**Background**

Microbiology laboratories spread a drop of about 0.1 ml of cell suspension over agar gel in a Petri dish. Reusable spreaders must be flamed between dishes, which costs time and risks carry-over. We need a sterile, disposable delta cell spreader: a hand tool with a triangular head, used on one dish and thrown away.

**Goals**

- Leave an even film at least 25 mm wide in one pass, without cutting the gel. The wiping line is straight within 0.2 mm.
- Sweep at least 50 mm across the dish with the handle anywhere from 20 to 45 degrees above the gel.
- Forgive an unsteady hand. Held 100 mm from the wiping edge, a hand 5 mm too low adds no more than 0.5 N.
- Spring back from 1 N on the wiping edge. Normal force is 0.1 to 0.5 N.
- Give damp gloves a secure hold, also when they shift toward the head.
- Cost at most 5 euro cents each, before tooling, wrapping and sterilising.

**Constraints**

- Volume: 2,000,000 a year.
- Dish: at least 82 mm inside, with its rim up to 12 mm above the gel.
- Some customers use a robot with padded V-jaws. These need 50 mm of straight, round handle, 3.5 to 5 mm across, all of it at least 100 mm from the wiping edge.
- Each spreader is wrapped singly in film. The pocket takes 190 x 45 x 14 mm. No edge may pierce it.
- Mass: at most 3 g, since customers pay for biological waste by weight.
- Sterilised once, in the closed carton, with 25 to 40 kGy of gamma rays. Sterile life is 3 years.
- Used at 4 to 40 °C on watery samples and gel. It is never flamed, autoclaved or cleaned.

---

**A light touch from an unsteady hand**

The forces are tiny: half a newton at most in use, and 1 N as the abuse case. What makes this tool hard is that the gel tears easily and the hand holding the tool is 100 mm away. So I treat the handle as a spring first and as a handle second.

The triangular head earns its place here. Take the simplest rival, a rod bent into an L with a 37 mm foot. Half a newton at the middle of the foot acts 18.5 mm off the handle's axis and twists it by 9.3 N·mm. Over 100 mm of 3.7 mm plastic rod (shear modulus about 0.8 GPa) that is 3.6 degrees, or 2.3 mm from one end of the foot to the other. One end digs in and the other lifts. With two arms meeting on the axis, the force reaches both ends of the bar and there is no free tip.

I could leave the triangle solid, which is easy to mould. But the window takes out roughly 400 mm² of a 3 mm plate, which is more than 1 g, and the mass limit is 3 g. The window stays.

The arms open at 58 degrees, 3.4 mm wide and 3 mm thick. The head is 37 mm wide. With 3.5 mm corner radii, which let it slide along the dish's wall, the straight front is still about 31 mm long, against the 25 mm asked for.

**Getting over the rim**

With the handle at 20 degrees, the near rim stops the stroke. On a straight tool the underside only reaches 12 mm above the gel some 29 mm behind the wiping line. In an 82 mm dish that leaves a stroke of about 46 mm, which is too short. So I crank the head 15 degrees toward the gel. The head then rises at 35 degrees, clears 12 mm only 15.5 mm behind the line, and the stroke grows to about 58 mm. At 45 degrees it is longer still.

More crank would help further, but the wrapper pocket is 14 mm high. Lying on its tail and its bar, the tool is about 11.5 mm high at 15 degrees. At 25 degrees it would be about 16.5 mm.

**The spring in the handle**

For the jaws and the fingers I want a plain round rod. 4.3 mm would sit in the middle of the jaws' range, but it brings the tool to 3.2 g. Carried at that size all the way to the head, it is also too stiff: 3EI/L³ with E = 2.2 GPa and L = 100 mm gives 0.11 N/mm, so a hand 5 mm too low adds 0.55 N. So the rod is 3.7 mm thick.

An even stem of 3.7 mm would come to 0.06 N/mm, but a damp glove could slide along it to the head. Instead I ripple the 60 mm between rod and head. Four waists of 3.7, 3.3, 3.2 and 3.3 mm, the first being the end of the rod itself, do most of the bending, because stiffness goes with the fourth power of diameter. Between them, swellings of 4.6, 4.4 and 4.2 mm give the glove something to bear on when it shifts forward. I estimate 0.07 N/mm at the bar, square to the handle, so the same 5 mm adds 0.35 N. Against a vertical push a sloping handle is stiffer, by 1/cos² of its angle, and the cranked head shortens the push's lever: together that makes about 0.4 N at 20 degrees, but 0.9 N at 45, which is too much.

The price is stress at the waists. At 1 N the second waist is worst: 78 mm from the bar, 78 N·mm over a section modulus of 3.53 mm³ gives 22 MPa. The first waist carries 20 MPa, the third 18 and the neck 11. The rod carries 21 MPa when held 105 mm from the bar. Only a hold at the very tail, 167 mm back, would bring it to 34 MPa.

**Choosing the plastic**

Those 22 MPa settle the material. High-impact polystyrene is cheaper, but it yields at roughly 20 to 25 MPa, so it might take a set. Ordinary polypropylene turns brittle after gamma rays. ABS yields at about twice the stress I need, tolerates the dose, is indifferent to water and is still stiff at 40 °C. It softens in an autoclave and crazes in strong solvents, but this tool meets neither.

**A bar that wipes without cutting**

The bar's underside is a dome of 3.2 mm radius, its crest 1.5 mm below the arms. Liquid gathers in the wedge between dome and gel and is carried along. The dome runs flush into the front edge, which is rounded at 1.3 mm, so there is no lip.

A full block as deep as the bar would be 4.5 mm thick, more than the rod, and could sink as it cooled, exactly where the line must be straight. I slope the bar's inner side at 45 degrees instead. That leaves a slanted blade 3.9 mm thick. It reaches about 4.5 mm only where it meets the arms.

**Two million a year at five cents**

At this volume and price it has to be one injection moulding, with no insert and no second operation beyond cutting the gate. With a 30 second cycle and a press at 30 euros an hour, four impressions cost over 6 cents of press time each. Eight cost about 3, so I take eight. That is 2,000,000 / 8 x 30 s, or about 2,100 press hours a year.

A plain two-plate tool without slides wants every section widest at the parting. The parting follows the rod's axis, bends at the crank and runs round the head, with 3 degrees of draft on the head's outline. The mould opens square to the head, so the parting slopes 15 degrees along the handle. I therefore lay the impressions in two rows, head to head, and their side thrusts cancel.

Gating at the tail would be neat, but the plastic would have to pack the bar through waists of 3.2 and 3.3 mm, and they would freeze first. I gate into one end of the bar, so the bar fills first and is packed directly. Each end has a flat 0.3 mm deep where the gate is cut flush; both ends have one, because neighbouring impressions are fed from opposite sides.

The flows then meet in the opposite arm, near the fork. Even the 1 N abuse load, some 25 mm away at the bar, puts only about 3 MPa on that weld line. The handle is now the part packed through the waists and may sink slightly. That spares the wiping face, but the jaws grip the rod and need 3.5 mm of it.

There are no bought parts in the tool. The order is: mould, cut the gate, cool without load, inspect, wrap singly with the handle toward the opening end, pack, irradiate.

**Check against the brief**

- Film width, 25 mm: met, with a contact line of about 31 to 34 mm. Its evenness is to be tested on gel.
- Line straight within 0.2 mm: to be tested with a straight edge on the first mouldings, since it depends on packing.
- No cutting of the gel: the dome and rounded edges serve it; to be tested on gel. The parting line clears the gel by 1.3 mm with the handle at 20 degrees and 0.4 mm at 45. From about 70 degrees it touches.
- Stroke, 50 mm: met, about 58 mm at 20 degrees, the worst angle.
- Hand 5 mm too low, 0.5 N: missed at 45 degrees, with about 0.9 N; 0.4 N by estimate at 20. The rippled part must become slimmer, and its stress be worked out again, before release; stiffness to be tested.
- Springing back from 1 N: met by calculation, 22 MPa at the worst waist, about half of yield. Held at the very tail, the rod carries 34 MPa, about three quarters of yield.
- Damp gloves: to be tested with users. The trial must show that a rod as thin as 3.7 mm can be held.
- Jaws: met as drawn, 62 mm of straight rod, 3.7 mm across, all of it at least 104 mm from the wiping line. Sink may take no more than 0.2 mm off it, to be gauged on the first mouldings.
- Pocket: met, 172 x 37 x 11.5 mm, with a round tail and no sharp edge.
- Mass, 3 g: not shown yet. 2,820 mm³ of ABS at 1.05 g/cm³ is 2.96 g, but a grade of 1.07 would make it 3.02 g. Either the resin is specified at 1.06 at most, or the tool must lose volume. With a 4.3 mm rod it would be 3.2 g. Taking 0.2 g off that rod's tail means 13 mm of it, which leaves about 49 mm for jaws that need 50, so I thin the rod instead.
- Gamma dose and 3 years of life: to be tested on aged samples.
- Use at 4 to 40 °C on wet gel: ABS suits it; stiffness at both ends to be tested.
- Volume: met by eight impressions, at the cycle assumed.
- Cost, 5 cents: not costed. Press time takes about 3 cents; resin with runners, gate cutting and inspection are still to be priced. The single moulding, the tool without slides, the eight impressions and the commodity resin serve it.

One habit to warn users about: put down on a bench, the spreader rests on its wiping face. It should go straight from wrapper to dish.

design.py (build123d, millimetres) builds the pieces and their assembly, and ends with product, the parts list, where each made piece names the folder of its shop programs. Its other words: bodies: what moves as one, the first standing still; order: each copy with the way it comes from, and how far; show: about six seconds of the product at work; stands: false if it is held, hung or bolted down; limbs: a latch, tab or flap that bends as part of its piece; yearly: how many are made in a year; spec: the ratings, loads, sizes and flows of such a product.

FILE: design.py
from math import asin, atan2, cos, degrees, radians, sin, tan

from build123d import *


LENGTH = 172
CRANK = 15  # degrees between handle and head, toward the gel
CRANK_R = 6

# Handle
ROD_D = 3.7  # thicker, the tool would weigh over 3 g
RIPPLE_PITCH = 20
RIPPLE_D = (ROD_D, 4.6, 3.3, 4.4, 3.2, 4.2)  # waists and swellings in turn; the first waist is the rod's own end, the neck is the last
RUN_IN = 7  # from the fingers to the first waist
NECK_D = 3.3
NECK_BLEND = 3  # the round neck turns into the head's section over this length
NECK_LAND = 0.2  # straight between crank and fork

# Head
HEAD_W = 37
HALF_ANGLE = 29
HEAD_T = 3
ARM_W = 3.4
CORNER_R = 3.5
FORK_R = 8
EDGE_R = 1.3
DRAFT = 3

# Window
WINDOW_R = 2  # at the fork
THROAT_R = 2.4  # at the bar, where the window is narrowest
MOUTH_R = 1.2  # the same corners at its two mouths
THROAT_Z = -1
WINDOW_EDGE_R = 1.1

# Spreading bar: a slanted blade, thinner than a full block and domed toward the gel
BAR_TOP_W = 2.8
BAR_SLOPE = 45  # of its inner side
DOME_DEPTH = 3  # its crest, below the head's middle plane
DOME_R = 3.2
DOME_SETBACK = 3.1  # its crest, from the bar's outer edge: just under DOME_R, so the dome runs flush into that edge
DOME_BLEND_R = 10  # tapers the bar's ends into the arms
GATE_FLAT = 0.3  # off each end of the bar: the gate is cut flush there and leaves no stub
GATE_FLAT_DRAFT = 1

# The origin is where the arms' outer edges would meet, in the head's middle plane.
HALF = radians(HALF_ANGLE)
HEAD_L = (HEAD_W / 2 + GATE_FLAT - CORNER_R + CORNER_R / cos(HALF)) / tan(HALF) + CORNER_R
FORK_X = NECK_D / 2 / tan(HALF)
NECK_X = FORK_X - FORK_R * tan(HALF / 2) - NECK_LAND
CRANK_AXIS = Axis((NECK_X, 0, -CRANK_R), (0, -1, 0))
HANDLE = Plane.XY.moved(Pos(NECK_X, 0, -CRANK_R) * Rot(Y=-CRANK) * Pos(Z=CRANK_R))  # x along the rod, 0 at the crank
HANDLE_L = LENGTH - HANDLE.to_local_coords(Vector(HEAD_L - EDGE_R, 0, 0)).X - EDGE_R
FIRST_WAIST = -NECK_BLEND - len(RIPPLE_D) * RIPPLE_PITCH / 2
TAIL = HANDLE.from_local_coords((ROD_D / 2 - HANDLE_L, 0, 0))  # centre of the round end
DOME = Vector(HEAD_L - DOME_SETBACK, 0, DOME_R - DOME_DEPTH)  # middle of the dome's axis


def window(z, corner_r):
    """The window's outline at height z: it opens upward, by the draft at the arms and by the slope at the bar."""
    apex = (ARM_W - z * tan(radians(DRAFT))) / sin(HALF)
    base = HEAD_L - BAR_TOP_W - (HEAD_T / 2 - z) * tan(radians(BAR_SLOPE))
    half_w = (base - apex) * tan(HALF)
    with BuildSketch(Plane.XY.offset(z)) as outline:
        Polygon((apex, 0), (base, -half_w), (base, half_w), align=None)
        fillet(outline.vertices().group_by(Axis.X)[-1], corner_r)
        fillet(outline.vertices().group_by(Axis.X)[0], WINDOW_R)
    return outline.sketch


def side_view(rise=0):
    """The head from the side: flat arms, and the dome under the bar. With rise, its underside lies that much further in."""
    r, under = DOME_R - rise, rise - HEAD_T / 2
    with BuildSketch(Plane.XZ) as side:
        with BuildLine():
            dome = CenterArc((DOME.X, DOME.Z), r, 0, degrees(asin((DOME.Z - under) / r)) - 180)
            Polyline(dome @ 1, (NECK_X, under), (NECK_X, HEAD_T / 2), (DOME.X + r, HEAD_T / 2), dome @ 0)
        make_face()
        fillet(side.vertices().sort_by_distance(dome @ 1)[0], DOME_BLEND_R + rise)
    return side.sketch


def make_spreader():
    with BuildPart() as spreader:
        # Head: a triangle with a stub for the neck, drafted both ways from the parting and cut to its side view
        with BuildSketch() as plan:
            side = [(0, NECK_D / 2), (FORK_X, NECK_D / 2), (HEAD_L, HEAD_L * tan(HALF))]
            Polygon(*[(x, -y) for x, y in side], *side[::-1], align=None)
            fillet(plan.vertices().group_by(Axis.X)[-1], CORNER_R)
            fillet(plan.vertices().group_by(Axis.X)[1], FORK_R)
        extrude(amount=DOME_R, taper=DRAFT)
        mirror(about=Plane.XY)
        extrude(side_view(), HEAD_W, both=True, mode=Mode.INTERSECT)
        stub = spreader.faces().sort_by(Axis.X)[0]
        fillet(spreader.edges(Select.NEW) - stub.edges(), EDGE_R)

        # Window, with the bar's sloping inner side
        loft([window(-DOME_R, MOUTH_R), window(THROAT_Z, THROAT_R), window(HEAD_T / 2, MOUTH_R)], mode=Mode.SUBTRACT)
        mouth = spreader.faces().sort_by(Axis.Z)[-1].inner_wires()[0]
        fillet(spreader.edges(Select.NEW) + mouth.edges(), WINDOW_EDGE_R)

        # Gate flats, on both ends: in the mould, neighbours are fed from opposite sides
        with BuildSketch():
            Rectangle(LENGTH, HEAD_W)
        extrude(amount=DOME_R, both=True, taper=GATE_FLAT_DRAFT, mode=Mode.INTERSECT)

        # Crank, and its blend into the round neck
        stub = spreader.faces().sort_by(Axis.X)[0]
        revolve(stub, CRANK_AXIS, CRANK)
        with BuildSketch(Plane(HANDLE.origin, x_dir=HANDLE.y_dir, z_dir=HANDLE.x_dir).offset(-NECK_BLEND)) as neck:
            Circle(NECK_D / 2)
        loft([neck.sketch, stub.rotate(CRANK_AXIS, CRANK)])

        # Handle: round tail, plain rod and rippled grip
        r, tail = ROD_D / 2, -HANDLE_L
        ripples = [(FIRST_WAIST + i * RIPPLE_PITCH / 2, d / 2) for i, d in enumerate((*RIPPLE_D, NECK_D))]
        grip = [(FIRST_WAIST - RUN_IN, r), *ripples]
        with BuildSketch(HANDLE):
            with BuildLine():
                RadiusArc((tail, 0), (tail + r, r), r)
                Line((tail + r, r), grip[0])
                Spline(grip, tangents=[(1, 0)] * len(grip))
                Polyline(grip[-1], (-NECK_BLEND, 0), (tail, 0))
            make_face()
        revolve(axis=Axis(HANDLE.origin, HANDLE.x_dir))
    return spreader.part


# It lies on the bench on its tail and its dome.
SPAN = DOME - TAIL
TILT = degrees(atan2(SPAN.Z, SPAN.X) - asin((DOME_R - ROD_D / 2) / SPAN.length))
POSE = Pos(Z=DOME_R) * Rot(Y=TILT) * Pos(-DOME)

if __name__ == "__main__":
    assembly = Compound(children=[
        POSE * make_spreader(),  # Spreader-1
    ])

# In use the handle is a spring. The fingers hold the plain rod, and only the gel touches the bar.
ROOT = HANDLE.from_local_coords((FIRST_WAIST, 0, 0))
GRIP = (POSE * HANDLE.location * Pos(X=FIRST_WAIST - RUN_IN)).position
BAR = (POSE * Pos(DOME)).position
PRESS = 0.5  # N on the gel, at most
PROOF = 1  # N on the bar that the handle springs back from: 22 MPa at the second waist
RATE = 0.07  # N for each mm that the bar gives, 100 mm beyond the fingers
FLEX = 8  # degrees that the handle gives for each N on the bar
WEIGHT = 0.029  # N
DRAG = 0.06  # N, of the dome on wet gel

product = {
    "name": "Sterile triangular cell spreader",
    "yearly": 2000000,
    "pieces": {"Spreader": {"folder": "spreader", "material": "ABS", "finish": "#8a2883 plastic"}},
    "bodies": {"spreader": ["Spreader-1"]},
    "limbs": [{"name": "flex", "of": "Spreader-1", "box": [[ROOT.X, -HEAD_W, ROOT.Z - ROD_D], [HEAD_L + 1, HEAD_W, HEAD_T]],
               "at": (POSE * Pos(ROOT)).position, "axis": [0, -1, 0], "range": [-FLEX * PROOF, FLEX * PROOF]}],
    "stands": False,
    "order": [{"put": ["Spreader-1"]}],
    "show": [{"move": {"flex": FLEX * newtons}, "seconds": 1.5} for newtons in (PRESS, 0, PROOF, 0)],
    "spec": {
        "size": [LENGTH, HEAD_W, None],
        "grams": 2.96,
        "mates": [],  # it goes loosely into a 90 mm Petri dish; no face plugs or seats
        "wetted": ["Spreader-1"],
        "meets": ["water"],
        "range_c": [4, 40],
        "loads": [{"on": "Spreader-1", "newtons": PROOF, "way": [0, 0, 1], "at": BAR}],  # with the fingers holding the rod
        "acts": [
            # It is drawn out of the opened wrapper
            {"act": "lift", "mate": "bench", "from": 0, "to": 180, "grip": "Spreader-1", "at": GRIP,
             "by": ["weight"], "curve": [[0, WEIGHT], [180, WEIGHT]], "source": "worked"},
            # Once the bar touches, the fingers come down further and the handle bends
            {"act": "press the bar on the gel", "mate": "dish 90", "from": 0, "to": PRESS / RATE, "grip": "Spreader-1", "at": GRIP,
             "by": ["bending of the handle"], "curve": [[0, 0], [PRESS / RATE, PRESS]], "source": "worked"},
            {"act": "sweep over the gel", "mate": "dish 90", "from": 0, "to": 60, "grip": "Spreader-1", "at": GRIP,
             "by": ["drag of the wet gel"], "curve": [[0, 0], [1, 2 * DRAG], [3, DRAG], [60, DRAG]], "source": "estimated"},
            {"act": "take off the gel and discard", "mate": "dish 90", "from": 0, "to": 30, "grip": "Spreader-1", "at": GRIP,
             "by": ["weight", "surface tension"], "curve": [[0, WEIGHT], [1, WEIGHT + 0.005], [3, WEIGHT], [30, WEIGHT]], "source": "worked"},
        ],
    },
}
